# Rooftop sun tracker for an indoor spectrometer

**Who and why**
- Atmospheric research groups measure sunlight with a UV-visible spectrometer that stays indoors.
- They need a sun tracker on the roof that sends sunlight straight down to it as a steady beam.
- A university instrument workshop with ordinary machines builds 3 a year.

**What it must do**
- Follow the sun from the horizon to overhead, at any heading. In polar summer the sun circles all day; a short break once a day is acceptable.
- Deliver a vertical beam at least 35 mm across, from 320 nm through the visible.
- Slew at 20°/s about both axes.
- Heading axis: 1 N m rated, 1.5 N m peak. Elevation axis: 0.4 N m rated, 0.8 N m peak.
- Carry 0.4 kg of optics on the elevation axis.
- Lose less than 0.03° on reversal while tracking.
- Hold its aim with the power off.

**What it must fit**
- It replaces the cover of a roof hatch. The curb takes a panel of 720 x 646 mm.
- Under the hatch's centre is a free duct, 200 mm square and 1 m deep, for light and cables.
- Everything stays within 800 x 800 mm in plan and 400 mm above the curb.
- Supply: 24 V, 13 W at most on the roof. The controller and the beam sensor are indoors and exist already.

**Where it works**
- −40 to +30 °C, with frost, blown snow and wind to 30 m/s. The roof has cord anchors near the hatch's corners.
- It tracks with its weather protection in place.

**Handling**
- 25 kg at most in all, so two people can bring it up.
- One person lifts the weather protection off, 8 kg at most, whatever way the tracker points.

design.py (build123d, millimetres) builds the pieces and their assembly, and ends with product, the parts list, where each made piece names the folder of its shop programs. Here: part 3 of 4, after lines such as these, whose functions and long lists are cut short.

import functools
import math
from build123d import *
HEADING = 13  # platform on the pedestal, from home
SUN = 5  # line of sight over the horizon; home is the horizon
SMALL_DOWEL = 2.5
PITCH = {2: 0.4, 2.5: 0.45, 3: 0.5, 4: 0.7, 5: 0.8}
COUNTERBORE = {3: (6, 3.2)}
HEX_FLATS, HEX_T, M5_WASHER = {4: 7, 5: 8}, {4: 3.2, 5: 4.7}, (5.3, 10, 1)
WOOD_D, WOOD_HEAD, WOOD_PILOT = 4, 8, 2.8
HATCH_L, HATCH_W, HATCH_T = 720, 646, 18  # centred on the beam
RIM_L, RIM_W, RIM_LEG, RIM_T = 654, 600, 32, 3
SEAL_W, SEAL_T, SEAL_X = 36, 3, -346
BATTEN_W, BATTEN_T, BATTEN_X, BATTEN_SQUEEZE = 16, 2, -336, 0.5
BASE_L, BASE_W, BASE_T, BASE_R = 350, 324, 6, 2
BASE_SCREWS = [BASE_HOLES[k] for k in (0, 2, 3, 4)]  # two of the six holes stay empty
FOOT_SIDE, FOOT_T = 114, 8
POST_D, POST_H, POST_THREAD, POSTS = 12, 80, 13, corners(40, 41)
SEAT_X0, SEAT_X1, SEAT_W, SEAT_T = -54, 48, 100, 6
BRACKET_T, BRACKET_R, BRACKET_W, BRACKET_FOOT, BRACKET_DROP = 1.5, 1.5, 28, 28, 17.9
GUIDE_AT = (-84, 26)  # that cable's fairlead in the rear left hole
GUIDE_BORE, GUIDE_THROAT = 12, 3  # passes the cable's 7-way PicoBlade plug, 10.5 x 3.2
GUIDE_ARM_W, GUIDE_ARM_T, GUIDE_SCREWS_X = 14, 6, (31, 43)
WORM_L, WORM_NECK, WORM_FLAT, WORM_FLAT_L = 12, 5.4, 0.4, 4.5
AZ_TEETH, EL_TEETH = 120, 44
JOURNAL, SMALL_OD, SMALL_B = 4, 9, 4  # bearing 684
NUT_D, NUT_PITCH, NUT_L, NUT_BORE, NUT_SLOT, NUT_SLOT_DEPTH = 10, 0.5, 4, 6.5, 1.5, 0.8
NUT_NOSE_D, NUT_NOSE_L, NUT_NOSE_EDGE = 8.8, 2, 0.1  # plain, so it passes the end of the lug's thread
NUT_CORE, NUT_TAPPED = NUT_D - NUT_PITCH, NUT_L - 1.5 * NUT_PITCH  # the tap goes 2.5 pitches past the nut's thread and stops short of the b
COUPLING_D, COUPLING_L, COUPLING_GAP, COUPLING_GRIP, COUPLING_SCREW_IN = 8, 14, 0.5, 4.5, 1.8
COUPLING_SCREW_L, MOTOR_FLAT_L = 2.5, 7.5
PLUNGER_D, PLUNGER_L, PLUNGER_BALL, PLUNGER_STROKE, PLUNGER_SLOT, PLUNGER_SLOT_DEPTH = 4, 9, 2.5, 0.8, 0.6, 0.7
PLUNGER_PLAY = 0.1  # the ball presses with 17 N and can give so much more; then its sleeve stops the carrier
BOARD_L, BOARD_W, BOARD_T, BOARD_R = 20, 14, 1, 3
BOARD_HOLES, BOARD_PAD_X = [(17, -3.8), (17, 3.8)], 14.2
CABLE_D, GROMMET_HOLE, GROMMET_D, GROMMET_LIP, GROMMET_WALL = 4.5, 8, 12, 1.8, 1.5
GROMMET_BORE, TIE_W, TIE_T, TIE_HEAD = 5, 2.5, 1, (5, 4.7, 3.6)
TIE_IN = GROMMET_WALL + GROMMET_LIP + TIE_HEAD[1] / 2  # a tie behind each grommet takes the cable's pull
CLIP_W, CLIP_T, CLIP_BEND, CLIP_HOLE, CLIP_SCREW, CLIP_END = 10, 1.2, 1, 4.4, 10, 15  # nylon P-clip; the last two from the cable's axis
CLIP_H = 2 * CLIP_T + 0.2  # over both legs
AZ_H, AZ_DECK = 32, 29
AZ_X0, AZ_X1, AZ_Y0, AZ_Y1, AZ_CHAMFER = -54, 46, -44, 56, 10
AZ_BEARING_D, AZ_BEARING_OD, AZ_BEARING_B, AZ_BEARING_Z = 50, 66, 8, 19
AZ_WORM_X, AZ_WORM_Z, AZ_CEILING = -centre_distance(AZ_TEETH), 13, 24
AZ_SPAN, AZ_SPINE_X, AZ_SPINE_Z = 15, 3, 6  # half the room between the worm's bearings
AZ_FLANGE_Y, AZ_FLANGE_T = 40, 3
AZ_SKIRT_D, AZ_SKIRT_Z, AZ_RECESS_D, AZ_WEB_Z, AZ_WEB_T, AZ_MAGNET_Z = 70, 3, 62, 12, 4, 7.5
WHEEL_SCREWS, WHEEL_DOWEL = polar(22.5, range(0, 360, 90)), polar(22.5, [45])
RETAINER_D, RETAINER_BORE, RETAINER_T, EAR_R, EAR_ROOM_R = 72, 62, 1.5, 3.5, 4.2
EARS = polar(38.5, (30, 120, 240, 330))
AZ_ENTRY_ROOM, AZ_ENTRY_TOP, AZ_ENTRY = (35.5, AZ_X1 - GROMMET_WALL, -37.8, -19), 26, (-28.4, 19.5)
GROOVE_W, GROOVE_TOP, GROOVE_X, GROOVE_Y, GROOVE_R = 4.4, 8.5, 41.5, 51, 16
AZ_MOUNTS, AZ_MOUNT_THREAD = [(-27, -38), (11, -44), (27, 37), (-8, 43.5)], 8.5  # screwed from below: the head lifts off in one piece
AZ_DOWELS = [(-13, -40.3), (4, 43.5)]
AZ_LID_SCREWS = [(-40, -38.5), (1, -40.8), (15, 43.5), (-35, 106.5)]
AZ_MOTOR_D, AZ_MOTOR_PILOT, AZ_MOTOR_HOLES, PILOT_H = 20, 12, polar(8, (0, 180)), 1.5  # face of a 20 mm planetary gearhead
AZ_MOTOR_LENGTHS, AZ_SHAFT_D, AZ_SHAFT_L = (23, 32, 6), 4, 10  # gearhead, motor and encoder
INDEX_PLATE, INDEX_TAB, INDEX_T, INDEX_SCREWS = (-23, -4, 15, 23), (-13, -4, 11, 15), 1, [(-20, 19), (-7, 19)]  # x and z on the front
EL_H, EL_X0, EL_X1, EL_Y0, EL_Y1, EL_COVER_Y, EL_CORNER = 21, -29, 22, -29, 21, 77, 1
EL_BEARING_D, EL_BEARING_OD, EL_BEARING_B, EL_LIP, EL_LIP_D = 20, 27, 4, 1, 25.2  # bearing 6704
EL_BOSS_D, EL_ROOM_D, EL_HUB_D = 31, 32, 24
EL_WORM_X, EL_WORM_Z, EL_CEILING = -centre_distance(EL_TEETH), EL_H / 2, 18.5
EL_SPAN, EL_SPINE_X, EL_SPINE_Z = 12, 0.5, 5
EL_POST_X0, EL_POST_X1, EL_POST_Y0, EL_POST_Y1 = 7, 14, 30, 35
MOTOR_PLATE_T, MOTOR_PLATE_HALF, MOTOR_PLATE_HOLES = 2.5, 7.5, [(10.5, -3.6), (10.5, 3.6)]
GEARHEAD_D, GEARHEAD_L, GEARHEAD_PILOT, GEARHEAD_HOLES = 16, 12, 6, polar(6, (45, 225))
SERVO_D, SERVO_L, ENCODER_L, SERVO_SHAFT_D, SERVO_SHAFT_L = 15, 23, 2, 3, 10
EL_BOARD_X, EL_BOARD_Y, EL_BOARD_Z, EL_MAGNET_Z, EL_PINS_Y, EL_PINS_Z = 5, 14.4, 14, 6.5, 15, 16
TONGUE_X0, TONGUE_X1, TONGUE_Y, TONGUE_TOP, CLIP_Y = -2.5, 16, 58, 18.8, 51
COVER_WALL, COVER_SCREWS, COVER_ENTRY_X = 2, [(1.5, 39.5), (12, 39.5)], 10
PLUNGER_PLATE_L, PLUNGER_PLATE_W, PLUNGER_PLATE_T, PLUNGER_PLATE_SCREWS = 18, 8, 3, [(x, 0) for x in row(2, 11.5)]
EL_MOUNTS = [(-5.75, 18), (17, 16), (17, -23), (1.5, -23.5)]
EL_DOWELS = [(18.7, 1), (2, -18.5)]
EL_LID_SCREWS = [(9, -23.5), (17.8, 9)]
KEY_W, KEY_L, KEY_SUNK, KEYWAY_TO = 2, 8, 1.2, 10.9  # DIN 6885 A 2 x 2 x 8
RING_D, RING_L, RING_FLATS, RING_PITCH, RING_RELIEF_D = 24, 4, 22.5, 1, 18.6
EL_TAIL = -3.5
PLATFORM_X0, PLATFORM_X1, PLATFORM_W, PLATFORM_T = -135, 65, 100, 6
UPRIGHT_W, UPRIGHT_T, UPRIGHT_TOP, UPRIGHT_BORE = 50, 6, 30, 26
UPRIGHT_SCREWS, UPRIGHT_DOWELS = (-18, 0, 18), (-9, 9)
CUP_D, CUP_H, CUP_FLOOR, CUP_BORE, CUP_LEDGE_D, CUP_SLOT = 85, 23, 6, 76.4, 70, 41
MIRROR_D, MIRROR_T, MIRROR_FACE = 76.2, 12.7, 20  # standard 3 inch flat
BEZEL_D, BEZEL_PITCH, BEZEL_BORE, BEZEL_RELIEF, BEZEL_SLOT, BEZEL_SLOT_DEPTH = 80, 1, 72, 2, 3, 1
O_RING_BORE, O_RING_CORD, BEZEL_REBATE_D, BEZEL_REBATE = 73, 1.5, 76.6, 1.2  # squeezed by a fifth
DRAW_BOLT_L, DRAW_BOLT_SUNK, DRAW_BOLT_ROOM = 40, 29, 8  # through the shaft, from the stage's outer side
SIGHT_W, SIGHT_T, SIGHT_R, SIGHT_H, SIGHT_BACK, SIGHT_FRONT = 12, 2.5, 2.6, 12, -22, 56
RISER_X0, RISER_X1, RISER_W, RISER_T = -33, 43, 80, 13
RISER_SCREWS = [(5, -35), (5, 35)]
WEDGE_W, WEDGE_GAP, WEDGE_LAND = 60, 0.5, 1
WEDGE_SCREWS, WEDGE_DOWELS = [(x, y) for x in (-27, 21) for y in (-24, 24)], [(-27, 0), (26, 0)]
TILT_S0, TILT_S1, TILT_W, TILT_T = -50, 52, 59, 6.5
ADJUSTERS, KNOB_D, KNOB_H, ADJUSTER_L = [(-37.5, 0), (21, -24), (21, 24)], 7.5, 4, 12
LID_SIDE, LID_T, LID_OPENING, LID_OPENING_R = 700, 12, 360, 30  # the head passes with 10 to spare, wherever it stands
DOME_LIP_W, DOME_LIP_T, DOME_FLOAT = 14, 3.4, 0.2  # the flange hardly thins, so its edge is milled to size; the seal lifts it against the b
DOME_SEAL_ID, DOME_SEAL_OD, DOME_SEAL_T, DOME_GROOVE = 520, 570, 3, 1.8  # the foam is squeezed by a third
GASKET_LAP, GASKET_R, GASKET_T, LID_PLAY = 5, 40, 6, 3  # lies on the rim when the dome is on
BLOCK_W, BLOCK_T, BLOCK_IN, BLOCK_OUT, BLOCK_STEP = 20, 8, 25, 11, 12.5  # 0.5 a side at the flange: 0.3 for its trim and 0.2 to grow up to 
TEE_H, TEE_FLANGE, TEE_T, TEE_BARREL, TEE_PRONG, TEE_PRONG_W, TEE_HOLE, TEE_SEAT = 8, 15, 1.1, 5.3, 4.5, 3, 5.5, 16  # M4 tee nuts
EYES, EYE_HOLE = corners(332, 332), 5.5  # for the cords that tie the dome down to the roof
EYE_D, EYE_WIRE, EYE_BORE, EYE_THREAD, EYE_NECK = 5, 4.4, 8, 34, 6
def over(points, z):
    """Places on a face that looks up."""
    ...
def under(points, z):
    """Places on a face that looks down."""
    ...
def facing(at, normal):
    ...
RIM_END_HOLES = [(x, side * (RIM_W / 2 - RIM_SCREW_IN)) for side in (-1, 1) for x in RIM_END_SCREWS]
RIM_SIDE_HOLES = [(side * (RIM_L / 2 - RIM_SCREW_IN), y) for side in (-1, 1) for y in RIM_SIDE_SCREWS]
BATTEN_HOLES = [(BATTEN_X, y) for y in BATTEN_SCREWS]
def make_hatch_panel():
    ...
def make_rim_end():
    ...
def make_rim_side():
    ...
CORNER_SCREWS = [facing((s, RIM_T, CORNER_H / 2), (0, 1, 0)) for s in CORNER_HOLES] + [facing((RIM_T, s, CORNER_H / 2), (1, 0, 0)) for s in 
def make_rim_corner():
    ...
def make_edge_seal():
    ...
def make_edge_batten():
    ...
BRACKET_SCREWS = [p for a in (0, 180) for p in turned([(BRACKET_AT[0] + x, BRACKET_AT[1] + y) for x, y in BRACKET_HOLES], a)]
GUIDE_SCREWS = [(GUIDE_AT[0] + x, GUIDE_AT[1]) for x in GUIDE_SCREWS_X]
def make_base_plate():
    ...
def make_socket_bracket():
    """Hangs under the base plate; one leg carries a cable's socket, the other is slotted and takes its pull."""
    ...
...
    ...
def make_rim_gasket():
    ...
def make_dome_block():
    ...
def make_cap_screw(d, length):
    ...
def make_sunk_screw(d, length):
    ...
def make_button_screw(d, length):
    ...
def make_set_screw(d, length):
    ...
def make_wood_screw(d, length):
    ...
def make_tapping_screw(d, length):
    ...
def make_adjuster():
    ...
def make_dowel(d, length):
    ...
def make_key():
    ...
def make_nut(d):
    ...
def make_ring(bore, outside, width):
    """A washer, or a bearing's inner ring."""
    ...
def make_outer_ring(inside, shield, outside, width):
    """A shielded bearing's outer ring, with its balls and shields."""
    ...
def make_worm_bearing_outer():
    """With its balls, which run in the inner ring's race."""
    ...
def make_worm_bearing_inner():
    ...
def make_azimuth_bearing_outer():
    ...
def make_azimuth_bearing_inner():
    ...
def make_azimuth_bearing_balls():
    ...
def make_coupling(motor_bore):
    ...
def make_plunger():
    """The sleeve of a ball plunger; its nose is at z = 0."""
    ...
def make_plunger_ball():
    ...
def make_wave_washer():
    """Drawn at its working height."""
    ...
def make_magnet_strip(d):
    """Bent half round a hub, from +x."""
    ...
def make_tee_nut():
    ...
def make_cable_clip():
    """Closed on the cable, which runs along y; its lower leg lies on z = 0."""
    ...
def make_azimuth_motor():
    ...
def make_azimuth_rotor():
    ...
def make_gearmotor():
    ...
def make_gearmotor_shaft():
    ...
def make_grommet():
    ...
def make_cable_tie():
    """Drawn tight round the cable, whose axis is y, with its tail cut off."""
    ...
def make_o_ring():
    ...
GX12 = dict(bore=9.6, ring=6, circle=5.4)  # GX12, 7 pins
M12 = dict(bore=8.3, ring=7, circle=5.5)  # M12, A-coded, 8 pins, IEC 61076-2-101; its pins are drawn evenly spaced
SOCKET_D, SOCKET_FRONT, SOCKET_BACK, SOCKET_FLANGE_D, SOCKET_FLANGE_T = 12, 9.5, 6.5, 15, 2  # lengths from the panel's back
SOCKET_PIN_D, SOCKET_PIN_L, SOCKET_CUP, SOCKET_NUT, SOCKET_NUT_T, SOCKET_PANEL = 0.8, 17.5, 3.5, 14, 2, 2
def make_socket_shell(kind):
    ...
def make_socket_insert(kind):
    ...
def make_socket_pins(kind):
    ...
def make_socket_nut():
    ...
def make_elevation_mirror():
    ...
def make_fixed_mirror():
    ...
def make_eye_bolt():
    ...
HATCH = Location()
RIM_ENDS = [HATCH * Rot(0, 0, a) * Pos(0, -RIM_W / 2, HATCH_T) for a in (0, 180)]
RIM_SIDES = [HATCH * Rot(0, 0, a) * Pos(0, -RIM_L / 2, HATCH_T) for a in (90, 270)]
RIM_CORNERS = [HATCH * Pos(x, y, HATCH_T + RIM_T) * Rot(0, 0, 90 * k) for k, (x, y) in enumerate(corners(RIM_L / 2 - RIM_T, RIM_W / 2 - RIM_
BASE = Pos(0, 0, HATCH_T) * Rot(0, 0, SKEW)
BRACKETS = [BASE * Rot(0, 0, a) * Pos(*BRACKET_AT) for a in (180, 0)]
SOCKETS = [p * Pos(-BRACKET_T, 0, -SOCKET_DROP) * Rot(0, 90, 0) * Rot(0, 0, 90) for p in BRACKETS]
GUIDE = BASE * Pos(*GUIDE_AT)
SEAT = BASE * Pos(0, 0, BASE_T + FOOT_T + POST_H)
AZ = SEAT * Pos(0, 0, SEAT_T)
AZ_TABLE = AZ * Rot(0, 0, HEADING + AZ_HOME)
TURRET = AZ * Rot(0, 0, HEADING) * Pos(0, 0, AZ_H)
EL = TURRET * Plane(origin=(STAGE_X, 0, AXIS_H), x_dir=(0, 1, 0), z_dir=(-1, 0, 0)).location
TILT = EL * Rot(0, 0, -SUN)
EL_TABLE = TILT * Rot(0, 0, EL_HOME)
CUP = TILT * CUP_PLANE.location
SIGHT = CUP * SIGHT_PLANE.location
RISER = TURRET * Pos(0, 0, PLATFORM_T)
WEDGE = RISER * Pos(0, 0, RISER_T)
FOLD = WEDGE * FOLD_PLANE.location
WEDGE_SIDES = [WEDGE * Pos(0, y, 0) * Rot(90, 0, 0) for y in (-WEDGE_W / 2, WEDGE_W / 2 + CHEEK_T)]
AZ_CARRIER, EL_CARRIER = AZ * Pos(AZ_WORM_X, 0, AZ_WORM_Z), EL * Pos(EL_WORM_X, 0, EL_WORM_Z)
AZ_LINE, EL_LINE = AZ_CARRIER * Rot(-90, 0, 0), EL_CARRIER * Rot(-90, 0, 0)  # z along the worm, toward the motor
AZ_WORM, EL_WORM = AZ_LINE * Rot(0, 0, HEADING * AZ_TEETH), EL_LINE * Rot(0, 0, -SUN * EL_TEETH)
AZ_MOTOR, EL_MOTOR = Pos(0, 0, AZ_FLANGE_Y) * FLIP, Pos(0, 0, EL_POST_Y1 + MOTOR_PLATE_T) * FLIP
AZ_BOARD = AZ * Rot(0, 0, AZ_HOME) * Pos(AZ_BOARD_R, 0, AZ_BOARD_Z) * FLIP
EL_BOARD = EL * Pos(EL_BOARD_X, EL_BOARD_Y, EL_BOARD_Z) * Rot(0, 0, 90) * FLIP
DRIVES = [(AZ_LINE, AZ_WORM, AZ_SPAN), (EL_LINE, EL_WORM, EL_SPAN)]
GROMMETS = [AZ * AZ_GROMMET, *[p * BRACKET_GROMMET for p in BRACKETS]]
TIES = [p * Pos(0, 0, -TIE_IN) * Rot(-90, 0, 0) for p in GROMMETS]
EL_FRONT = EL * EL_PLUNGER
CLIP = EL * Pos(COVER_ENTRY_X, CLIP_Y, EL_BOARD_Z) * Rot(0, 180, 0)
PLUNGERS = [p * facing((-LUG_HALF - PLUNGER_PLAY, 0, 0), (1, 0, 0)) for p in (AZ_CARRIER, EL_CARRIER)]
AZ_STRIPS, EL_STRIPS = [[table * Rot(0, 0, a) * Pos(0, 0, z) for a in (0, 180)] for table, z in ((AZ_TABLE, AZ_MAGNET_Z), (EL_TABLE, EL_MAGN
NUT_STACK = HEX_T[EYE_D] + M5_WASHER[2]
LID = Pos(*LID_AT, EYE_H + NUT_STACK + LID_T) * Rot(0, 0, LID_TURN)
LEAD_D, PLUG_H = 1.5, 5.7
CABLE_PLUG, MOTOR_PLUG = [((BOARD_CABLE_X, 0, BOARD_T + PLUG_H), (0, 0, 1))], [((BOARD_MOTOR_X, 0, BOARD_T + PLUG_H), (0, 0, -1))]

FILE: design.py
SOCKET_END = [((0, 0, BRACKET_T - BRACKET_FOOT - GROMMET_LIP), (0, 0, 1)), ((0, 0, -SOCKET_BACK - SOCKET_CUP), (0, 0, 1))]
AZ_CABLE_IN, EL_CABLE_IN = (AZ_X1 - TIE_IN - TIE_W / 2, *AZ_ENTRY), (COVER_ENTRY_X, CLIP_Y - CLIP_W / 2 - 1, EL_H / 2)
AZ_CABLE_OUT = [(AZ_CABLE_IN, (1, 0, 0)), ((AZ_X1 + GROMMET_LIP, *AZ_ENTRY), (1, 0, 0))]
AZ_CABLE = [((63, -29, 109), (5, 0.3, -9)), ((77, -25, 63), (2.5, 0.8, -9)), ((85, -22, 10), (0, 0, -1)), ((70, -34, -10), (-4, -3, -0.3))]
AZ_CORES = [((35.7, -34.9, 3.4), (7, 8, 0)), ((36.7, -28.2, 10), (-5, 0, 7)), ((34.6, -28.4, 15), (0, 0, 1)), (AZ_CABLE_IN, (1, 0, 0))]
AZ_MOTOR_LEAD = [((AZ_WORM_X + AZ_MOTOR_D / 2 - 0.4, 98, AZ_WORM_Z), (1, 0, 0)), ((-24, 92, 12), (0, -6, -1)), ((-24, 58, 6), (0, -1, 0)),
                 ((-17, GROOVE_Y, 5.5), (1, 0, 0)), ((GROOVE_X - GROOVE_R, GROOVE_Y, 5.5), (1, 0, 0)), ((GROOVE_X, GROOVE_Y - GROOVE_R, 5.5), (0, -1, 0)),
                 ((GROOVE_X, -26, 5.5), (-1, -8, 0)), ((37.6, -33.3, 5.9), (-7, -5, -3)), ((33.3, -34.4, 4.1), (-7, 0, -1))]
EL_CABLE_OUT = [(EL_CABLE_IN, (0, 1, 0)), (tuple(EL_OUTLET.origin), (0, 1, 0)), ((COVER_ENTRY_X - 1.3, EL_COVER_Y, 7), (-2, 8, -5))]
# The elevation cable is a 2 m PUR drag-chain cable for -40 C, 30 g a metre, clamped at both ends and slack between them. It winds loosely round the posts, which
# keep it out of the beam, and takes 200 mm more at the azimuth's ends. On the roof the rest hangs 0.8 m deep in the duct, and draws it back by its own 0.25 N.
# Pulled with under 1 N, it is too stiff to follow a post, and passes it on a radius of 35 or more.
LOOP_X, LOOP_Y, LOOP_R, LOOP_Z = -69, -66, 16, 3
EL_CABLE = [((-132, -18, 80), (4, 3, -7)), ((GUIDE_AT[0] - 8, GUIDE_AT[1] - 5, 14), (3.5, 3.5, -8)), ((GUIDE_AT[0] - 1, GUIDE_AT[1] - 2.5, -GUIDE_THROAT), (2.5, -2, -9))]
LOOP = [((LOOP_X - 2, 25, LOOP_Z), (1, -8, 0)), ((LOOP_X, LOOP_Y, LOOP_Z), (0, -1, 0)), ((LOOP_X + LOOP_R, LOOP_Y - LOOP_R, LOOP_Z), (1, 0, 0)),
        *[((LOOP_X + 2 * LOOP_R, y, LOOP_Z), (0, 1, 0)) for y in (LOOP_Y, 37)]]
EL_CORES = [((EL_BOARD_X + 1, 30.5, 2.8), (1, 3, 0)), (EL_CABLE_IN, (0, 1, 0))]
EL_MOTOR_LEAD = [((EL_WORM_X + SERVO_D / 2 - 0.2, 73.5, EL_WORM_Z), (1, 0, 0)), ((-4.5, 66, 8), (0, -1, -0.3)), ((-4.5, 51, 4), (0, -1, 0)),
                 ((-1, 36, 3), (0, -1, 0)), ((2.6, 25.2, 2.8), (3, -5, 0))]


def coupling_z(span):
    return worm_end(span) - COUPLING_GRIP


def coupling_screws(place, span, motor_bore):
    ends = ((JOURNAL, COUPLING_SCREW_IN), (motor_bore, COUPLING_L - COUPLING_SCREW_IN))
    return [place * facing((d / 2 - WORM_FLAT + COUPLING_SCREW_L, 0, coupling_z(span) + z), (1, 0, 0)) for d, z in ends]


def spot(place, x=0, y=0, z=0):
    return [round(v, 4) for v in (place * Pos(x, y, z)).position]


def way(place, x=0, y=0, z=0):
    return [round(b - a, 5) for a, b in zip(place.position, (place * Pos(x, y, z)).position)]


def copies(piece, count, first=1):
    return [f"{piece}-{k}" for k in range(first, first + count)]


def put(names, place=None, direction=(0, 0, 1), travel=40):
    step = {"put": [names] if isinstance(names, str) else names}
    return step if place is None else {**step, "from": way(place, *direction), "travel": travel}


def cable(d, *runs):
    return {"d": d, "finish": "black rubber", "through": [[body, spot(place, *at), way(place, *Vector(heading).normalized())] for body, place, points in runs for at, heading in points]}


def made(material, finish):
    return {"material": material, "finish": finish}


def thread(male, d, pitch, start, end):
    return {"male": male, "d": d, "pitch": pitch, "from": list(start), "to": list(end)}


if __name__ == "__main__":
    rim_end, rim_side, rim_corner, post, bracket = make_rim_end(), make_rim_side(), make_rim_corner(), make_post(), make_socket_bracket()
    take_up_nut, board, grommet, tie, cleat = make_take_up_nut(), make_home_board(), make_grommet(), make_cable_tie(), make_dome_cleat()
    cheek, spring, adjuster, block, eye, nut = make_wedge_cheek(), make_tilt_spring(), make_adjuster(), make_dome_block(), make_eye_bolt(), make_nut(EYE_D)
    tee_nut, plunger, ball, socket_nut = make_tee_nut(), make_plunger(), make_plunger_ball(), make_socket_nut()
    edging = make_wedge_edging()
    assembly = Compound(children=[
        HATCH * make_hatch_panel(),  # Hatch panel-1
        *[p * rim_end for p in RIM_ENDS],  # Rim end
        *[p * rim_side for p in RIM_SIDES],  # Rim side
        *[HATCH * p * make_wood_screw(WOOD_D, 16) for p in over(RIM_END_HOLES + RIM_SIDE_HOLES, HATCH_T + RIM_T)],  # Rim screw
        *[p * rim_corner for p in RIM_CORNERS],  # Rim corner
        *[p * q * make_button_screw(4, 10) for p in RIM_CORNERS for q in CORNER_SCREWS],  # Corner screw
        *[p * q * under([(0, 0)], -2 * RIM_T)[0] * make_nut(4) for p in RIM_CORNERS for q in CORNER_SCREWS],  # Corner nut
        HATCH * Pos(SEAL_X, 0, HATCH_T) * make_edge_seal(),  # Edge seal-1
        HATCH * Pos(BATTEN_X, 0, HATCH_T + SEAL_T - BATTEN_SQUEEZE) * make_edge_batten(),  # Edge batten-1
        *[HATCH * p * make_tapping_screw(4.2, 19) for p in over(BATTEN_HOLES, HATCH_T + SEAL_T - BATTEN_SQUEEZE + BATTEN_T)],  # Batten screw

        BASE * make_base_plate(),  # Base plate-1
        *[BASE * p * make_tapping_screw(5.5, 19) for p in over(BASE_SCREWS, BASE_T)],  # Base screw
        *[p * bracket for p in BRACKETS],  # Socket bracket
        *[BASE * p * make_button_screw(4, 6) for p in under(BRACKET_SCREWS, -BRACKET_T)],  # Bracket screw
        SOCKETS[0] * make_socket_shell(GX12),  # Socket shell-1
        SOCKETS[0] * make_socket_insert(GX12),  # Socket insert-1
        SOCKETS[0] * make_socket_pins(GX12),  # Socket pins-1
        SOCKETS[0] * Pos(0, 0, BRACKET_T - SOCKET_PANEL) * socket_nut,  # Socket nut-1
        SOCKETS[1] * make_socket_shell(M12),  # Elevation socket shell-1
        SOCKETS[1] * make_socket_insert(M12),  # Elevation socket insert-1
        SOCKETS[1] * make_socket_pins(M12),  # Elevation socket pins-1
        SOCKETS[1] * Pos(0, 0, BRACKET_T - SOCKET_PANEL) * socket_nut,  # Elevation socket nut-1
        GUIDE * make_cable_guide(),  # Cable guide-1
        *[BASE * p * make_button_screw(4, 10) for p in under(GUIDE_SCREWS, -GUIDE_ARM_T)],  # Guide screw
        BASE * Pos(0, 0, BASE_T) * make_foot(),  # Foot-1
        *[BASE * p * post for p in over(POSTS, BASE_T + FOOT_T)],  # Post
        *[BASE * p * make_sunk_screw(5, 25) for p in under(POSTS, 0)],  # Foot screw
        SEAT * make_stage_seat(),  # Stage seat-1
        *[SEAT * p * make_sunk_screw(5, 16) for p in over(POSTS, SEAT_T)],  # Seat screw

        AZ * make_azimuth_housing(),  # Azimuth housing-1
        AZ * make_azimuth_lid(),  # Azimuth lid-1
        *[AZ * p * make_sunk_screw(2.5, 8) for p in under(AZ_LID_SCREWS, 0)],  # Azimuth lid screw
        AZ * AZ_FRONT * make_index_plate(),  # Index plate-1
        *[AZ * p * Pos(0, 0, INDEX_T) * make_cap_screw(2, 4) for p in AZ_INDEX_SCREWS],  # Index screw
        AZ * AZ_FRONT * make_name_plate(),  # Name plate-1
        AZ * AZ_BONDING * make_cap_screw(2, 4),  # Bonding screw-1
        AZ * AZ_BLANKING * make_button_screw(2.5, 4),  # Blanking screw-1
        *[AZ * p * make_dowel(3, 12) for p in over(AZ_DOWELS, -4)],  # Azimuth dowel
        *[SEAT * p * make_sunk_screw(4, 16) for p in under(AZ_MOUNTS, 0)],  # Azimuth mounting screw
        AZ * Pos(0, 0, AZ_BEARING_Z) * make_azimuth_bearing_outer(),  # Azimuth bearing outer-1
        AZ_TABLE * Pos(0, 0, AZ_BEARING_Z) * make_azimuth_bearing_inner(),  # Azimuth bearing inner-1
        AZ * Pos(0, 0, AZ_BEARING_Z) * make_azimuth_bearing_balls(),  # Azimuth bearing balls-1
        AZ * Pos(0, 0, AZ_BEARING_Z - RETAINER_T) * make_bearing_retainer(),  # Bearing retainer-1
        *[AZ * p * make_button_screw(2.5, 6) for p in under(EARS, AZ_BEARING_Z - RETAINER_T)],  # Retainer screw
        AZ_TABLE * make_azimuth_table(),  # Azimuth table-1
        AZ_TABLE * make_azimuth_wheel(),  # Azimuth wheel-1
        *[AZ_TABLE * p * make_cap_screw(2.5, 8) for p in under(WHEEL_SCREWS, AZ_WEB_Z)],  # Wheel screw

        AZ_TABLE * Pos(*WHEEL_DOWEL[0], AZ_TABLE_END - 3) * make_dowel(SMALL_DOWEL, 6),  # Wheel dowel-1
        *[p * make_magnet_strip(AZ_SKIRT_D) for p in AZ_STRIPS],  # Azimuth magnet strip
        AZ_CARRIER * make_azimuth_carrier(),  # Azimuth carrier-1
        *[AZ * p * make_button_screw(2.5, 10) for p in over(AZ_CARRIER_SCREWS, AZ_DECK)],  # Carrier screw
        AZ * under(AZ_CARRIER_PIVOT, AZ_DECK)[0] * make_dowel(SMALL_DOWEL, 10),  # Carrier dowel-1
        AZ_WORM * make_azimuth_worm(),  # Azimuth worm-1
        AZ_WORM * Pos(0, 0, coupling_z(AZ_SPAN)) * make_coupling(AZ_SHAFT_D),  # Azimuth coupling-1
        *[p * make_set_screw(2, COUPLING_SCREW_L) for p in coupling_screws(AZ_WORM, AZ_SPAN, AZ_SHAFT_D)],  # Coupling screw
        AZ_LINE * AZ_MOTOR * make_azimuth_motor(),  # Azimuth motor-1
        AZ_WORM * AZ_MOTOR * make_azimuth_rotor(),  # Azimuth rotor-1
        *[AZ_LINE * p * make_cap_screw(2, 6) for p in under(AZ_MOTOR_HOLES, AZ_FLANGE_Y - AZ_FLANGE_T)],  # Azimuth motor screw

        *[line * Pos(0, 0, z) * make_worm_bearing_outer() for line, _, span in DRIVES for z in (-span - SMALL_B, span)],  # Worm bearing outer
        *[spin * Pos(0, 0, z) * make_worm_bearing_inner() for _, spin, span in DRIVES for z in (-span - SMALL_B, span)],  # Worm bearing inner
        *[line * Pos(0, 0, span + SMALL_B) * take_up_nut for line, _, span in DRIVES],  # Take-up nut
        *[p * plunger for p in PLUNGERS],  # Mesh plunger
        *[p * Pos(0, 0, PLUNGER_PLAY - PLUNGER_STROKE) * ball for p in PLUNGERS],  # Mesh plunger ball
        *[p * board for p in (AZ_BOARD, EL_BOARD)],  # Home board
        *[p * q * make_cap_screw(2, 4) for p in (AZ_BOARD, EL_BOARD) for q in over(BOARD_HOLES, BOARD_T)],  # Board screw
        *[p * grommet for p in GROMMETS],  # Grommet
        *[p * tie for p in TIES],  # Cable tie

        TURRET * make_platform(),  # Platform-1
        *[TURRET * p * make_sunk_screw(3, 10) for p in over(PLATFORM_SCREWS, PLATFORM_T)],  # Platform screw
        TURRET * Pos(*PLATFORM_DOWEL[0], -4) * make_dowel(3, 8),  # Platform dowel-1
        EL * make_upright(),  # Upright-1
        *[EL * Pos(x, UPRIGHT_FOOT_Y) * make_sunk_screw(3, 12) for x in UPRIGHT_SCREWS],  # Upright screw
        *[p * Pos(0, 0, -5) * make_dowel(3, 10) for p in [TURRET * q for q in platform_end(UPRIGHT_DOWELS)]],  # Upright dowel

        EL * make_elevation_housing(),  # Elevation housing-1
        EL * make_elevation_lid(),  # Elevation lid-1
        *[EL * p * make_sunk_screw(2.5, 8) for p in under(EL_LID_SCREWS, 0)],  # Elevation lid screw
        *[EL * p * make_dowel(SMALL_DOWEL, 10) for p in over(EL_DOWELS, -3.5)],  # Elevation dowel
        *[EL * p * make_sunk_screw(3, 16) for p in under(EL_MOUNTS, -UPRIGHT_T)],  # Elevation mounting screw
        *[EL * Pos(0, 0, z) * make_outer_ring(22.3, 24.8, EL_BEARING_OD, EL_BEARING_B) for z in (EL_OUTER_Z, EL_LIP)],  # Elevation bearing outer
        *[EL_TABLE * Pos(0, 0, z) * make_ring(EL_BEARING_D, 22.2, EL_BEARING_B) for z in (EL_OUTER_Z, EL_LIP)],  # Elevation bearing inner
        EL * Pos(0, 0, EL_OUTER_Z + EL_BEARING_B) * make_wave_washer(),  # Wave washer-1
        EL_TABLE * make_elevation_table(),  # Elevation table-1
        EL_TABLE * Plane(origin=(EL_BEARING_D / 2 - KEY_SUNK, 0, EL_WORM_Z), x_dir=(0, 0, 1), z_dir=(1, 0, 0)).location * make_key(),  # Key-1
        EL_TABLE * make_elevation_wheel(),  # Elevation wheel-1
        *[p * make_magnet_strip(EL_HUB_D) for p in EL_STRIPS],  # Elevation magnet strip
        EL_TABLE * Pos(0, 0, EL_LIP - RING_L) * make_lock_ring(),  # Lock ring-1
        EL_CARRIER * make_elevation_carrier(),  # Elevation carrier-1
        *[EL * p * make_button_screw(2.5, 10) for p in over(EL_CARRIER_SCREWS, EL_H)],  # Carrier screw
        EL * under(EL_CARRIER_PIVOT, EL_H)[0] * make_dowel(SMALL_DOWEL, 10),  # Carrier dowel-2
        EL_FRONT * make_plunger_plate(),  # Plunger plate-1
        *[EL * p * Pos(0, 0, PLUNGER_PLATE_T) * make_sunk_screw(2, 6) for p in EL_PLATE_SCREWS],  # Plunger plate screw
        EL * EL_GREASE * make_set_screw(3, 3),  # Grease plug-1
        EL_WORM * make_elevation_worm(),  # Elevation worm-1
        EL_WORM * Pos(0, 0, coupling_z(EL_SPAN)) * make_coupling(SERVO_SHAFT_D),  # Elevation coupling-1
        *[p * make_set_screw(2, COUPLING_SCREW_L) for p in coupling_screws(EL_WORM, EL_SPAN, SERVO_SHAFT_D)],  # Coupling screw
        EL_LINE * Pos(0, 0, EL_POST_Y1) * make_motor_plate(),  # Motor plate-1
        *[EL_LINE * p * make_cap_screw(2.5, 6) for p in over(MOTOR_PLATE_HOLES, EL_POST_Y1 + MOTOR_PLATE_T)],  # Motor plate screw
        EL_LINE * EL_MOTOR * Rot(0, 0, 90) * make_gearmotor(),  # Elevation motor-1
        EL_WORM * EL_MOTOR * make_gearmotor_shaft(),  # Elevation motor shaft-1
        *[EL_LINE * p * make_sunk_screw(2, 5) for p in under(GEARHEAD_HOLES, EL_POST_Y1)],  # Gearhead screw
        CLIP * make_cable_clip(),  # Cable clip-1
        EL * Pos(*EL_CLIP_SCREW[0], TONGUE_TOP) * make_sunk_screw(4, 12),  # Clip screw-1
        CLIP * Pos(CLIP_SCREW, 0, CLIP_H) * make_nut(4),  # Clip nut-1
        EL * make_motor_cover(),  # Motor cover-1
        *[EL * p * make_sunk_screw(2, 6) for p in over(COVER_SCREWS, EL_H)],  # Cover screw

        TILT * make_mirror_shaft(),  # Mirror shaft-1
        *[TILT * p * make_button_screw(2.5, 5) for p in over(SHAFT_SCREWS, SHAFT_TOP)],  # Flange screw
        CUP * make_mirror_cup(),  # Mirror cup-1
        TILT * Pos(0, 0, SHAFT_TOP - DRAW_BOLT_SUNK) * make_cap_screw(4, DRAW_BOLT_L),  # Cup screw-1
        *[CUP * p * make_dowel(SMALL_DOWEL, 8) for p in over(CUP_DOWEL_HOLES, -3.5)],  # Cup dowel
        CUP * Pos(0, 0, MIRROR_FACE) * make_elevation_mirror(),  # Elevation mirror-1
        CUP * Pos(0, 0, MIRROR_FACE + BEZEL_REBATE / 2) * make_o_ring(),  # Mirror O-ring-1
        CUP * Pos(0, 0, MIRROR_FACE) * make_mirror_bezel(),  # Mirror bezel-1
        SIGHT * make_sight(),  # Sight-1
        SIGHT * Pos(0, 0, SIGHT_T) * make_button_screw(3, 8),  # Sight screw-1

        RISER * make_wedge_riser(),  # Wedge riser-1
        *[RISER * p * make_cap_screw(3, 16) for p in over(RISER_SCREWS, RISER_T - COUNTERBORE[3][1])],  # Riser screw
        WEDGE * make_wedge(),  # Wedge-1
        *[RISER * p * make_cap_screw(3, 16) for p in under(WEDGE_SCREWS, COUNTERBORE[3][1])],  # Wedge screw
        *[WEDGE * p * make_dowel(3, 10) for p in over(WEDGE_DOWELS, -6)],  # Wedge dowel
        *[p * cheek for p in WEDGE_SIDES],  # Wedge cheek
        *[p * edging for p in WEDGE_SIDES],  # Wedge edging
        FOLD * Pos(0, 0, TILT_Z) * make_mirror_plate(),  # Mirror plate-1
        FOLD * make_fixed_mirror(),  # Fixed mirror-1
        *[FOLD * p * spring for p in over(ADJUSTERS, -WEDGE_GAP)],  # Tilt spring
        *[FOLD * p * adjuster for p in over(ADJUSTERS, TILT_Z + TILT_T)],  # Adjuster

        LID * make_dome_board(),  # Dome board-1
        LID * Pos(0, 0, -DOME_GROOVE) * make_dome_seal(),  # Dome seal-1
        LID * Pos(0, 0, -LID_T - GASKET_T) * make_rim_gasket(),  # Rim gasket-1
        *[LID * p * under([(0, 0)], -LID_T)[0] * cleat for p in CLEATS],  # Dome cleat
        *[LID * p * make_wood_screw(CLEAT_SCREW_D, 20) for p in under(CLEAT_SCREWS, -2 * LID_T)],  # Cleat screw
        LID * Pos(0, 0, DOME_FLOAT) * make_dome(),  # Dome-1
        *[LID * p * block for p in BLOCKS],  # Dome block
        *[LID * p * make_sunk_screw(4, 18) for p in over(BLOCK_HOLES, BLOCK_T)],  # Block screw
        *[LID * p * tee_nut for p in under(BLOCK_HOLES, TEE_T - LID_T)],  # Tee nut
        *[LID * p * eye for p in under(EYES, -LID_T - NUT_STACK)],  # Eye bolt
        *[LID * p * make_ring(*M5_WASHER) for p in under(EYES, -LID_T) + over(EYES, 0)],  # Eye washer
        *[LID * p * nut for p in under(EYES, -LID_T - M5_WASHER[2]) + over(EYES, M5_WASHER[2])],  # Eye nut
    ])

    ALU, BRIGHT, BLACK, GREY = "aluminium 6061-T6", "aluminium", "black anodised", "dark grey anodised"
    SHOP = {
        "Hatch panel": made("plywood", "plywood"),
        "Rim end": made("aluminium 6063-T6", BRIGHT),
        "Rim side": made("aluminium 6063-T6", BRIGHT),
        "Rim corner": made("aluminium 6063-T6", BRIGHT),
        "Edge seal": made("rubber EPDM", "#1668c0 plastic"),
        "Edge batten": made("galvanised steel DX51D", "zinc steel"),
        "Base plate": made("mild steel S235", "zinc steel"),
        "Socket bracket": made("stainless steel 304", "stainless steel"),
        "Cable guide": made("PA12", "black plastic"),
        "Foot": made(ALU, BRIGHT),
        "Post": made(ALU, BRIGHT),
        "Stage seat": made(ALU, BRIGHT),
        "Azimuth housing": made(ALU, BLACK),
        "Azimuth lid": made(ALU, BLACK),
        "Index plate": made("aluminium 5052-H32", BRIGHT),
        "Name plate": made("aluminium 5052-H32", BRIGHT),
        "Bearing retainer": made("stainless steel 304", "stainless steel"),
        "Azimuth table": made("stainless steel 303", "stainless steel"),
        "Azimuth wheel": made("phosphor bronze", "bronze"),
        "Azimuth carrier": made("aluminium 7075-T6", BRIGHT),
        "Azimuth worm": made("alloy steel 42CrMo4", "ground steel"),
        "Take-up nut": {**made("brass C360", "brass"), "threads": [thread(True, NUT_D, NUT_PITCH, (0, 0, NUT_NOSE_L), (0, 0, NUT_L))]},
        "Home board": made("FR4", "green plastic"),
        "Platform": made(ALU, BRIGHT),
        "Upright": made(ALU, BRIGHT),
        "Elevation housing": made(ALU, GREY),
        "Elevation lid": made(ALU, GREY),
        "Plunger plate": made(ALU, BRIGHT),
        "Elevation table": {**made("stainless steel 303", "stainless steel"), "threads": [thread(True, EL_BEARING_D, RING_PITCH, (0, 0, EL_TAIL), (0, 0, RING_RELIEF[0]))]},
        "Elevation wheel": made("phosphor bronze", "bronze"),
        "Lock ring": {**made("brass C360", "brass"), "threads": [thread(False, EL_BEARING_D, RING_PITCH, (0, 0, 0), (0, 0, RING_L))]},
        "Elevation carrier": made("aluminium 7075-T6", BRIGHT),
        "Elevation worm": made("alloy steel 42CrMo4", "ground steel"),
        "Motor plate": made(ALU, BRIGHT),
        "Motor cover": made("PA12", "black plastic"),
        "Mirror shaft": made(ALU, BRIGHT),
        "Mirror cup": {**made(ALU, BRIGHT), "threads": [thread(False, BEZEL_D, BEZEL_PITCH, (0, 0, BEZEL_THREAD_Z), (0, 0, CUP_H))]},
        "Mirror bezel": {**made(ALU, BLACK), "threads": [thread(True, BEZEL_D, BEZEL_PITCH, (0, 0, 0), (0, 0, BEZEL_T))]},
        "Sight": made("aluminium 7075-T6", BRIGHT),
        "Wedge riser": made(ALU, BRIGHT),
        "Wedge": made(ALU, BLACK),
        "Wedge cheek": made("aluminium 5052-H32", BRIGHT),
        "Wedge edging": made("aluminium 5052-H32", BRIGHT),
        "Mirror plate": made(ALU, BRIGHT),
        "Tilt spring": made("stainless steel 304", "stainless steel"),
        "Dome board": made("plywood", "plywood"),
        "Dome cleat": made("plywood", "plywood"),
        "Dome seal": made("foam", "white plastic"),
        "Rim gasket": made("foam", "grey plastic"),
        "Dome": made("acrylic", "clear"),
        "Dome block": made(ALU, BRIGHT),
    }
    for name, span in (("Azimuth carrier", AZ_SPAN), ("Elevation carrier", EL_SPAN)):
        SHOP[name]["threads"] = [thread(False, NUT_D, NUT_PITCH, (0, span + SMALL_B + NUT_L - NUT_TAPPED, 0), (0, span + SMALL_B + NUT_L, 0))]
    STAINLESS = {
        "Rim screw": "WOOD 4x16", "Block screw": "ISO10642 M4x18", "Cleat screw": "WOOD 3x20", "Batten screw": "TAPPING 4.2x19", "Base screw": "TAPPING 5.5x19",
        "Corner screw": "ISO7380 M4x10", "Corner nut": "ISO4032 M4", "Bracket screw": "ISO7380 M4x6", "Retainer screw": "ISO7380 M2.5x6", "Flange screw": "ISO7380 M2.5x5", "Sight screw": "ISO7380 M3x8",
        "Foot screw": "ISO10642 M5x25", "Seat screw": "ISO10642 M5x16", "Azimuth lid screw": "ISO10642 M2.5x8", "Elevation lid screw": "ISO10642 M2.5x8",
        "Carrier screw": "ISO7380 M2.5x10", "Platform screw": "ISO10642 M3x10", "Upright screw": "ISO10642 M3x12", "Cup screw": "ISO4762 M4x40",
        "Elevation mounting screw": "ISO10642 M3x16", "Gearhead screw": "ISO10642 M2x5", "Cover screw": "ISO10642 M2x6",
        "Azimuth mounting screw": "ISO10642 M4x16", "Wheel screw": "ISO4762 M2.5x8", "Azimuth motor screw": "ISO4762 M2x6", "Board screw": "ISO4762 M2x4",
        "Motor plate screw": "ISO4762 M2.5x6", "Riser screw": "ISO4762 M3x16", "Wedge screw": "ISO4762 M3x16",
        "Guide screw": "ISO7380 M4x10", "Clip screw": "ISO10642 M4x12", "Clip nut": "ISO4032 M4", "Index screw": "ISO4762 M2x4", "Bonding screw": "ISO4762 M2x4",
        "Plunger plate screw": "ISO10642 M2x6", "Coupling screw": "ISO4026 M2x2.5", "Carrier dowel": "ISO2338 2.5x10",
        "Azimuth dowel": "ISO2338 3x12", "Wheel dowel": "ISO2338 2.5x6", "Platform dowel": "ISO2338 3x8", "Upright dowel": "ISO2338 3x10",
        "Elevation dowel": "ISO2338 2.5x10", "Cup dowel": "ISO2338 2.5x8", "Wedge dowel": "ISO2338 3x10", "Eye washer": "ISO7089 M5", "Eye nut": "ISO4032 M5",
    }
    MAIN_BEARING = {"bought": "thin section bearing 50 x 66 x 8, four-point, lightly preloaded, 5 kN, low-temperature grease", "material": "bearing steel", "finish": "ground steel"}
    EL_BEARING = {"bought": "ball bearing 6704-ZZ, 20 x 27 x 4, low-temperature grease", "material": "bearing steel", "finish": "ground steel"}
    PLANETARY = {"bought": "DC gear motor 20 mm, 24 V 8 W, gearhead 23:1, 0.12 N m at 420 rpm, encoder 2048 counts, D shaft 4 x 10", "material": "steel"}
    GEARMOTOR = {"bought": "DC gear motor 16 mm, 12 V 1.75 W, gearhead 28:1, encoder 2048 counts", "material": "steel"}
    SOCKET_NAMES = {"Socket": "GX aviation connector, 12 mm panel socket, 7 pins, 125 V, 3 A", "Elevation socket": "circular connector M12 A, panel socket with 8 pins, 30 V, 2 A"}
    SOCKET_PARTS = {
        "shell": {"material": "zinc alloy, nickel plated", "finish": "nickel", "grams": 5.2, "threads": [thread(True, SOCKET_D, 1, (0, 0, 0), (0, 0, SOCKET_FRONT))]},
        "insert": {"material": "phenolic", "finish": "black plastic", "grams": 0.6},
        "pins": {"material": "brass, silver plated", "finish": "brass", "grams": 0.45},
        "nut": {"material": "brass, nickel plated", "finish": "nickel", "grams": 1, "threads": [thread(False, SOCKET_D, 1, (0, 0, SOCKET_PANEL), (0, 0, SOCKET_PANEL + SOCKET_NUT_T))]},
    }
    PLUNGER = {"bought": "ball plunger GN 615 M4 x 9, slot, steel, heavy spring, 12 to 18 N"}
    STRIP = {"material": "rubber with neodymium powder", "finish": "black rubber"}
    COUPLING = {"material": "aluminium", "finish": BRIGHT, "grams": 1.4,
                "threads": [thread(False, 2, PITCH[2], (COUPLING_D / 2, 0, z), (JOURNAL / 2, 0, z)) for z in (COUPLING_SCREW_IN, COUPLING_L - COUPLING_SCREW_IN)]}
    UNITS = {
        "Azimuth bearing outer": {**MAIN_BEARING, "grams": 29.2},
        "Azimuth bearing inner": {**MAIN_BEARING, "grams": 25.4},
        "Azimuth bearing balls": {**MAIN_BEARING, "finish": "brass", "grams": 7.8},
        "Elevation bearing outer": {**EL_BEARING, "grams": 3.7},
        "Elevation bearing inner": {**EL_BEARING, "grams": 2.2},
        "Worm bearing outer": {"bought": "BEARING 684"},
        "Worm bearing inner": {"bought": "BEARING 684"},
        "Azimuth motor": {**PLANETARY, "finish": "nickel", "grams": 92, "threads": [thread(False, 2, PITCH[2], (x, y, 0), (x, y, -4)) for x, y in AZ_MOTOR_HOLES]},
        "Azimuth rotor": {**PLANETARY, "finish": "ground steel", "grams": 1.8},
        "Elevation motor": {**GEARMOTOR, "finish": "nickel", "grams": 36, "threads": [thread(False, 2, PITCH[2], (x, y, 0), (x, y, -3.5)) for x, y in GEARHEAD_HOLES]},
        "Elevation motor shaft": {**GEARMOTOR, "finish": "ground steel", "grams": 1},
        "Azimuth coupling": {"bought": "slit shaft coupling 8 x 14, bores 4 and 4, 0.1 N m", **COUPLING},
        "Elevation coupling": {"bought": "slit shaft coupling 8 x 14, bores 4 and 3, 0.1 N m", **COUPLING},
        "Mesh plunger": {**PLUNGER, "material": "mild steel", "finish": "blackened steel", "grams": 0.67,
                         "threads": [thread(True, PLUNGER_D, PITCH[PLUNGER_D], (0, 0, -PLUNGER_L), (0, 0, 0))]},
        "Mesh plunger ball": {**PLUNGER, "material": "hardened steel", "finish": "ground steel", "grams": 0.064},
        "Wave washer": {"bought": "wave spring washer for bearing 6704, 26.8 x 24.4 x 0.3, 1.7 free, 30 N at 1", "material": "spring steel", "finish": "bright steel", "grams": 0.23, "flexible": True},
        "Azimuth magnet strip": {"bought": "magnet strip 2.5 x 1 x 111, rubber-bonded neodymium, 0.5 T through its thickness", **STRIP, "grams": 1.4},
        "Elevation magnet strip": {"bought": "magnet strip 2.5 x 1 x 39, rubber-bonded neodymium, 0.5 T through its thickness", **STRIP, "grams": 0.5},
        "Grease plug": {"bought": "ISO4026 M3x3", "finish": "blackened steel"},
        "Blanking screw": {"bought": "ISO7380 M2.5x4", "finish": "blackened steel"},
        "Cable clip": {"bought": "nylon P-clip 4 mm, 10 wide, M4, black, closed on a 4.5 mm cable", "material": "pa6", "finish": "black plastic", "grams": 0.55, "flexible": True},
        "Tee nut": {"bought": "pronged tee nut M4, 8 high, flange 15, steel, 620 N in plywood", "material": "mild steel", "finish": "zinc steel", "grams": 2,
                    "threads": [thread(False, 4, PITCH[4], (0, 0, TEE_T - TEE_H), (0, 0, TEE_T))]},
        "Mirror O-ring": {"bought": "ORING 73x1.5", "material": "silicone", "finish": "black rubber"},
        "Key": {"bought": "parallel key DIN6885 A 2 x 2 x 8, steel C45", "material": "steel C45", "finish": "ground steel", "grams": 0.24},
        "Grommet": {"bought": "rubber grommet for an 8 mm hole, 8 x 5, 1.5 mm panel", "material": "rubber EPDM", "finish": "black rubber", "grams": 0.3},
        "Cable tie": {"bought": "cable tie 2.5 x 100, black UV-stabilised nylon, 80 N, closed on a 4.5 mm cable", "material": "pa66", "finish": "black plastic", "grams": 0.15},
        **{f"{socket} {part}": {"bought": name, **entry} for socket, name in SOCKET_NAMES.items() for part, entry in SOCKET_PARTS.items()},
        "Elevation mirror": {"bought": "flat mirror 76.2 x 12.7, UV aluminium with MgF2 on its front", "material": "glass", "finish": "chrome", "grams": 128},
        "Fixed mirror": {"bought": "elliptical flat mirror 44 x 62 x 5, UV aluminium with MgF2 on its front", "material": "glass", "finish": "chrome", "grams": 24},
        "Adjuster": {"bought": "knob-head adjusting screw M3 x 12", "material": "stainless steel 303", "finish": "blackened steel", "grams": 1.8,
                     "threads": [thread(True, 3, PITCH[3], (0, 0, 0), (0, 0, -ADJUSTER_L))]},
        "Eye bolt": {"bought": "bent eye bolt M5 x 40, eye 8", "material": "stainless steel 304", "finish": "stainless steel", "grams": 10,
                     "threads": [thread(True, EYE_D, PITCH[5], (0, 0, -EYE_THREAD), (0, 0, 0))]},
    }

    AZ_ROTOR = ["Azimuth worm-1", "Azimuth coupling-1", "Azimuth rotor-1", *copies("Coupling screw", 2), *copies("Worm bearing inner", 2)]
    EL_ROTOR = ["Elevation worm-1", "Elevation coupling-1", "Elevation motor shaft-1", *copies("Coupling screw", 2, 3), *copies("Worm bearing inner", 2, 3)]
    MIRROR = ["Elevation table-1", "Key-1", "Elevation wheel-1", *copies("Elevation magnet strip", 2), "Lock ring-1", *copies("Elevation bearing inner", 2), "Mirror shaft-1",
              *copies("Flange screw", 4), "Mirror cup-1", "Cup screw-1", *copies("Cup dowel", 2), "Elevation mirror-1", "Mirror O-ring-1", "Mirror bezel-1", "Sight-1", "Sight screw-1"]
    HEAD = ["Azimuth table-1", "Azimuth bearing inner-1", "Azimuth wheel-1", *copies("Wheel screw", 4), "Wheel dowel-1", *copies("Azimuth magnet strip", 2),
            "Platform-1", *copies("Platform screw", 4), "Platform dowel-1", "Upright-1", *copies("Upright screw", 3), *copies("Upright dowel", 2),
            "Elevation housing-1", "Elevation lid-1", *copies("Elevation lid screw", 2), *copies("Elevation dowel", 2), *copies("Elevation mounting screw", 4),
            *copies("Elevation bearing outer", 2), "Elevation carrier-1", *copies("Carrier screw", 2, 3), "Carrier dowel-2", *copies("Worm bearing outer", 2, 3),
            "Wave washer-1", "Plunger plate-1", *copies("Plunger plate screw", 2), "Mesh plunger-2", "Mesh plunger ball-2", "Grease plug-1",
            "Take-up nut-2", "Motor plate-1", *copies("Motor plate screw", 2), "Elevation motor-1", *copies("Gearhead screw", 2), "Motor cover-1",
            *copies("Cover screw", 2), "Cable clip-1", "Clip screw-1", "Clip nut-1", "Home board-2", *copies("Board screw", 2, 3),
            "Wedge riser-1", *copies("Riser screw", 2), "Wedge-1", *copies("Wedge screw", 4), *copies("Wedge dowel", 2), *copies("Wedge cheek", 2), *copies("Wedge edging", 2),
            "Mirror plate-1", "Fixed mirror-1", *copies("Tilt spring", 3), *copies("Adjuster", 3)]
    BELOW = (0, 0, -1)

    def spindle(stage, line, n):
        """Both bearings are pressed onto the worm by their inner rings, before it goes into its carrier."""
        far, near = [[f"Worm bearing outer-{k}", f"Worm bearing inner-{k}"] for k in (2 * n - 1, 2 * n)]
        return {"group": f"{stage.lower()} spindle", "steps": [put(f"{stage} worm-1"), put(far, line, BELOW), put(near, line)]}

    def worm_steps(stage, line, spin, n):
        return [put(f"{stage} carrier-1"), put(f"@{stage.lower()} spindle", line, travel=70), put(f"Take-up nut-{n}", line),
                put(f"{stage} coupling-1", line), put(f"Coupling screw-{2 * n - 1}", spin, (1, 0, 0), 15)]

    def strip_steps(stage, places):
        return [put(f"{stage} magnet strip-{k}", place, (0, 1, 0)) for k, place in enumerate(places, 1)]

    def plunger_step(n):
        return put([f"Mesh plunger-{n}", f"Mesh plunger ball-{n}"], PLUNGERS[n - 1], BELOW, 15)

    def cable_entry(k):
        return [put(f"Grommet-{k}", GROMMETS[k - 1], travel=15), {"put": [f"Cable tie-{k}"], "in_place": "tied"}]

    def into_mesh(group, stage):
        return {"put": [group], "path": [way(stage, -1.5, 0, 0), way(stage, 0, 0, -40)]}

    product = {
        "name": "Rooftop two-mirror sun tracker",
        "yearly": 3,
        "pieces": {**{name: {"folder": name.lower().replace(" ", "_").replace("-", "_"), **entry} for name, entry in SHOP.items()},
                   **{name: {"bought": size, "finish": "stainless steel"} for name, size in STAINLESS.items()}, **UNITS},
        "bodies": {"frame": ["Hatch panel-1"], "head": HEAD, "mirror": MIRROR, "azimuth worm": AZ_ROTOR, "elevation worm": EL_ROTOR},
        # Low-strength threadlocker goes on the plungers, coupling screws, lock ring, bezel, and every screw of a turning part;
        # the rim is bedded on the hatch and its mitres are closed with silicone. Neither is listed as a join
        "joins": [
            *[[pin, "Azimuth housing-1", "press"] for pin in copies("Azimuth dowel", 2)],
            *[[pin, "Elevation housing-1", "press"] for pin in copies("Elevation dowel", 2)],
            *[[pin, "Platform-1", "press"] for pin in copies("Upright dowel", 2)],
            *[[pin, "Wedge riser-1", "press"] for pin in copies("Wedge dowel", 2)],
            ["Wheel dowel-1", "Azimuth table-1", "press"], ["Platform dowel-1", "Azimuth table-1", "press"],
            *[[pin, "Mirror cup-1", "press"] for pin in copies("Cup dowel", 2)],
            ["Carrier dowel-1", "Azimuth housing-1", "press"], ["Carrier dowel-2", "Elevation housing-1", "press"],
            *[[f"Worm bearing inner-{k}", f"{stage} worm-1", "press"] for k, stage in enumerate(("Azimuth", "Azimuth", "Elevation", "Elevation"), 1)],
            *[[magnet, f"{stage} wheel-1", "glue"] for stage in ("Azimuth", "Elevation") for magnet in copies(f"{stage} magnet strip", 2)],
            ["Take-up nut-1", "Azimuth carrier-1", "glue"], ["Take-up nut-2", "Elevation carrier-1", "glue"],  # set to no end play, and held by threadlocker alone
            ["Fixed mirror-1", "Mirror plate-1", "glue"],  # silicone in three wells
            *[[shield, "Wedge-1", "glue"] for shield in copies("Wedge cheek", 2) + copies("Wedge edging", 2)],
            ["Name plate-1", "Azimuth housing-1", "glue"],
            ["Rim gasket-1", "Dome board-1", "glue"], ["Dome seal-1", "Dome board-1", "glue"],
            *[[f"{socket} insert-1", f"{socket} shell-1", "crimp"] for socket in SOCKET_NAMES],  # as sold
        ],
        # The ranges are the controller's limits. Each carrier is screwed tight with its worm in mesh and its hinge unbent; its plunger then keeps the worm
        # on both flanks up to 1.6 N m in azimuth and 0.6 in elevation, either way round, and gives way to run-out and cold.
        "joints": [
            {"name": "azimuth", "type": "hinge", "on": "frame", "moves": "head", "at": spot(AZ, z=AZ_BEARING_Z), "axis": [0, 0, 1], "range": [-185 - HEADING, 185 - HEADING]},
            {"name": "elevation", "type": "hinge", "on": "head", "moves": "mirror", "at": spot(EL, z=EL_WORM_Z), "axis": way(EL, z=-1), "range": [-20 - SUN, 100 - SUN]},
            {"name": "azimuth worm", "type": "hinge", "on": "frame", "moves": "azimuth worm", "at": spot(AZ_LINE), "axis": way(AZ_LINE, z=1)},
            {"name": "elevation worm", "type": "hinge", "on": "head", "moves": "elevation worm", "at": spot(EL_LINE), "axis": way(EL_LINE, z=1)},
        ],
        "couples": [
            {"follows": "azimuth worm", "drive": "azimuth", "ratio": AZ_TEETH, "between": ["Azimuth worm-1", "Azimuth wheel-1"]},
            {"follows": "elevation worm", "drive": "elevation", "ratio": -EL_TEETH, "between": ["Elevation worm-1", "Elevation wheel-1"]},
        ],
        "drives": [  # the worms pass 42% of their motors' torque, and 23% on cold grease; the peaks then take 0.06 and 0.08 N m with the plungers' drag
            {"joint": "azimuth", "by": ["Azimuth motor-1", "Azimuth rotor-1"], "rated": 1, "peak": 1.5, "speed": 20},
            {"joint": "elevation", "by": ["Elevation motor-1", "Elevation motor shaft-1"], "rated": 0.4, "peak": 0.8, "speed": 20},
        ],
        "tools": [{"on": "Mirror cup-1", "at": spot(TILT, z=MIRROR_Z), "payload_kg": 0.4}],

        # Supply: the controller indoors feeds both sockets. Its 24 V 2 A mains supply is fused at 2 A, and its stop switch cuts both motor rails.
        #   24 V H-bridge, 0.17 A rated and 0.3 A limit (0.1 N m): azimuth motor, through pins 1-2 of the GX12 socket, the azimuth cable, home board 1 and the motor's lead
        #   12 V H-bridge, 0.25 A rated and 0.45 A limit (0.1 N m): elevation motor, through pins 1-2 of the M12 socket, the elevation cable, home board 2 and the motor's lead
        #   counter inputs: each encoder's A and B, back over pins 3-4 of its socket
        #   5 V, 30 mA, pins 5-6 of each socket: the Hall latch on each board, and each encoder
        #   home inputs: pin 7 of each socket, high on one side of home and low on the other, so a search knows its way. Home is midway between the latch's two
        #   edges, whatever the cold does to the magnets. The azimuth's sides meet again at 180 degrees, so the controller stores the side on which it passes 170.
        #   The worms hold both axes unpowered, so there are no brakes.
        "cables": [
            cable(CABLE_D, ("frame", AZ, AZ_CABLE_OUT), ("frame", BASE, AZ_CABLE), ("frame", SOCKETS[0], SOCKET_END)),
            cable(LEAD_D, ("frame", AZ_BOARD, CABLE_PLUG), ("frame", AZ, AZ_CORES)),
            cable(LEAD_D, ("frame", AZ, AZ_MOTOR_LEAD), ("frame", AZ_BOARD, MOTOR_PLUG)),
            cable(CABLE_D, ("head", EL, EL_CABLE_OUT), ("frame", BASE, EL_CABLE), ("frame", HATCH, LOOP), ("frame", SOCKETS[1], SOCKET_END)),
            cable(LEAD_D, ("head", EL_BOARD, CABLE_PLUG), ("head", EL, EL_CORES)),
            cable(LEAD_D, ("head", EL, EL_MOTOR_LEAD), ("head", EL_BOARD, MOTOR_PLUG)),
        ],
        # Dowels are pressed into bare pieces on the bench; only the carriers' go in later, with the housing on parallels and its table hanging free.
        # The elevation cable comes ready made, with socket, grommet and plug. Its socket goes into the slotted bracket; the plug is led up through the guide and
        # the cover to the home board, and the clip is closed from outside. It is changed the same way, and the stage and the mirrors stay as they are.
        "order": [
            spindle("Azimuth", AZ_LINE, 1), spindle("Elevation", EL_LINE, 2),
            {"group": "azimuth drive", "steps": [
                *worm_steps("Azimuth", AZ_LINE, AZ_WORM, 1), put(["Azimuth motor-1", "Azimuth rotor-1"], AZ_LINE),
                put(copies("Azimuth motor screw", 2), AZ_LINE, BELOW, 7), put("Coupling screw-2", AZ_WORM, (1, 0, 0), 15)]},
            {"group": "azimuth gear", "steps": [put("Azimuth wheel-1"), *strip_steps("Azimuth", AZ_STRIPS)]},
            {"group": "pinned table", "steps": [put("Azimuth table-1"), put("Wheel dowel-1", AZ, BELOW), put("Platform dowel-1", AZ)]},
            {"group": "azimuth stage", "steps": [
                put("Azimuth housing-1"), put(copies("Azimuth dowel", 2), AZ, BELOW), put(["Azimuth bearing outer-1", "Azimuth bearing inner-1", "Azimuth bearing balls-1"], AZ, BELOW),
                put("Bearing retainer-1", AZ, BELOW), put(copies("Retainer screw", 4), AZ, BELOW), put("@pinned table", AZ),
                put("@azimuth gear", AZ, BELOW), put(copies("Wheel screw", 4), AZ, BELOW),
                into_mesh("@azimuth drive", AZ), put("Carrier dowel-1", AZ), put(copies("Carrier screw", 2), AZ), plunger_step(1),
                *cable_entry(1), put("Home board-1", AZ, BELOW), put(copies("Board screw", 2), AZ, BELOW),
                put("Azimuth lid-1", AZ, BELOW), put(copies("Azimuth lid screw", 4), AZ, BELOW),
                put(["Index plate-1", "Name plate-1"], AZ, (0, -1, 0)), put([*copies("Index screw", 2), "Bonding screw-1", "Blanking screw-1"], AZ, (0, -1, 0))]},
            {"group": "gear motor", "steps": [
                put(["Elevation motor-1", "Elevation motor shaft-1"]), put("Motor plate-1", EL_LINE, BELOW), put(copies("Gearhead screw", 2), EL_LINE, BELOW)]},
            {"group": "elevation drive", "steps": [
                *worm_steps("Elevation", EL_LINE, EL_WORM, 2), put("@gear motor", EL_LINE), put(copies("Motor plate screw", 2), EL_LINE, travel=50),
                put("Coupling screw-4", EL_WORM, (1, 0, 0), 15)]},
            {"group": "elevation gear", "steps": [put("Elevation wheel-1"), *strip_steps("Elevation", EL_STRIPS)]},
            {"group": "bearing lid", "steps": [put("Elevation lid-1"), put(["Elevation bearing outer-2", "Elevation bearing inner-2"], EL)]},
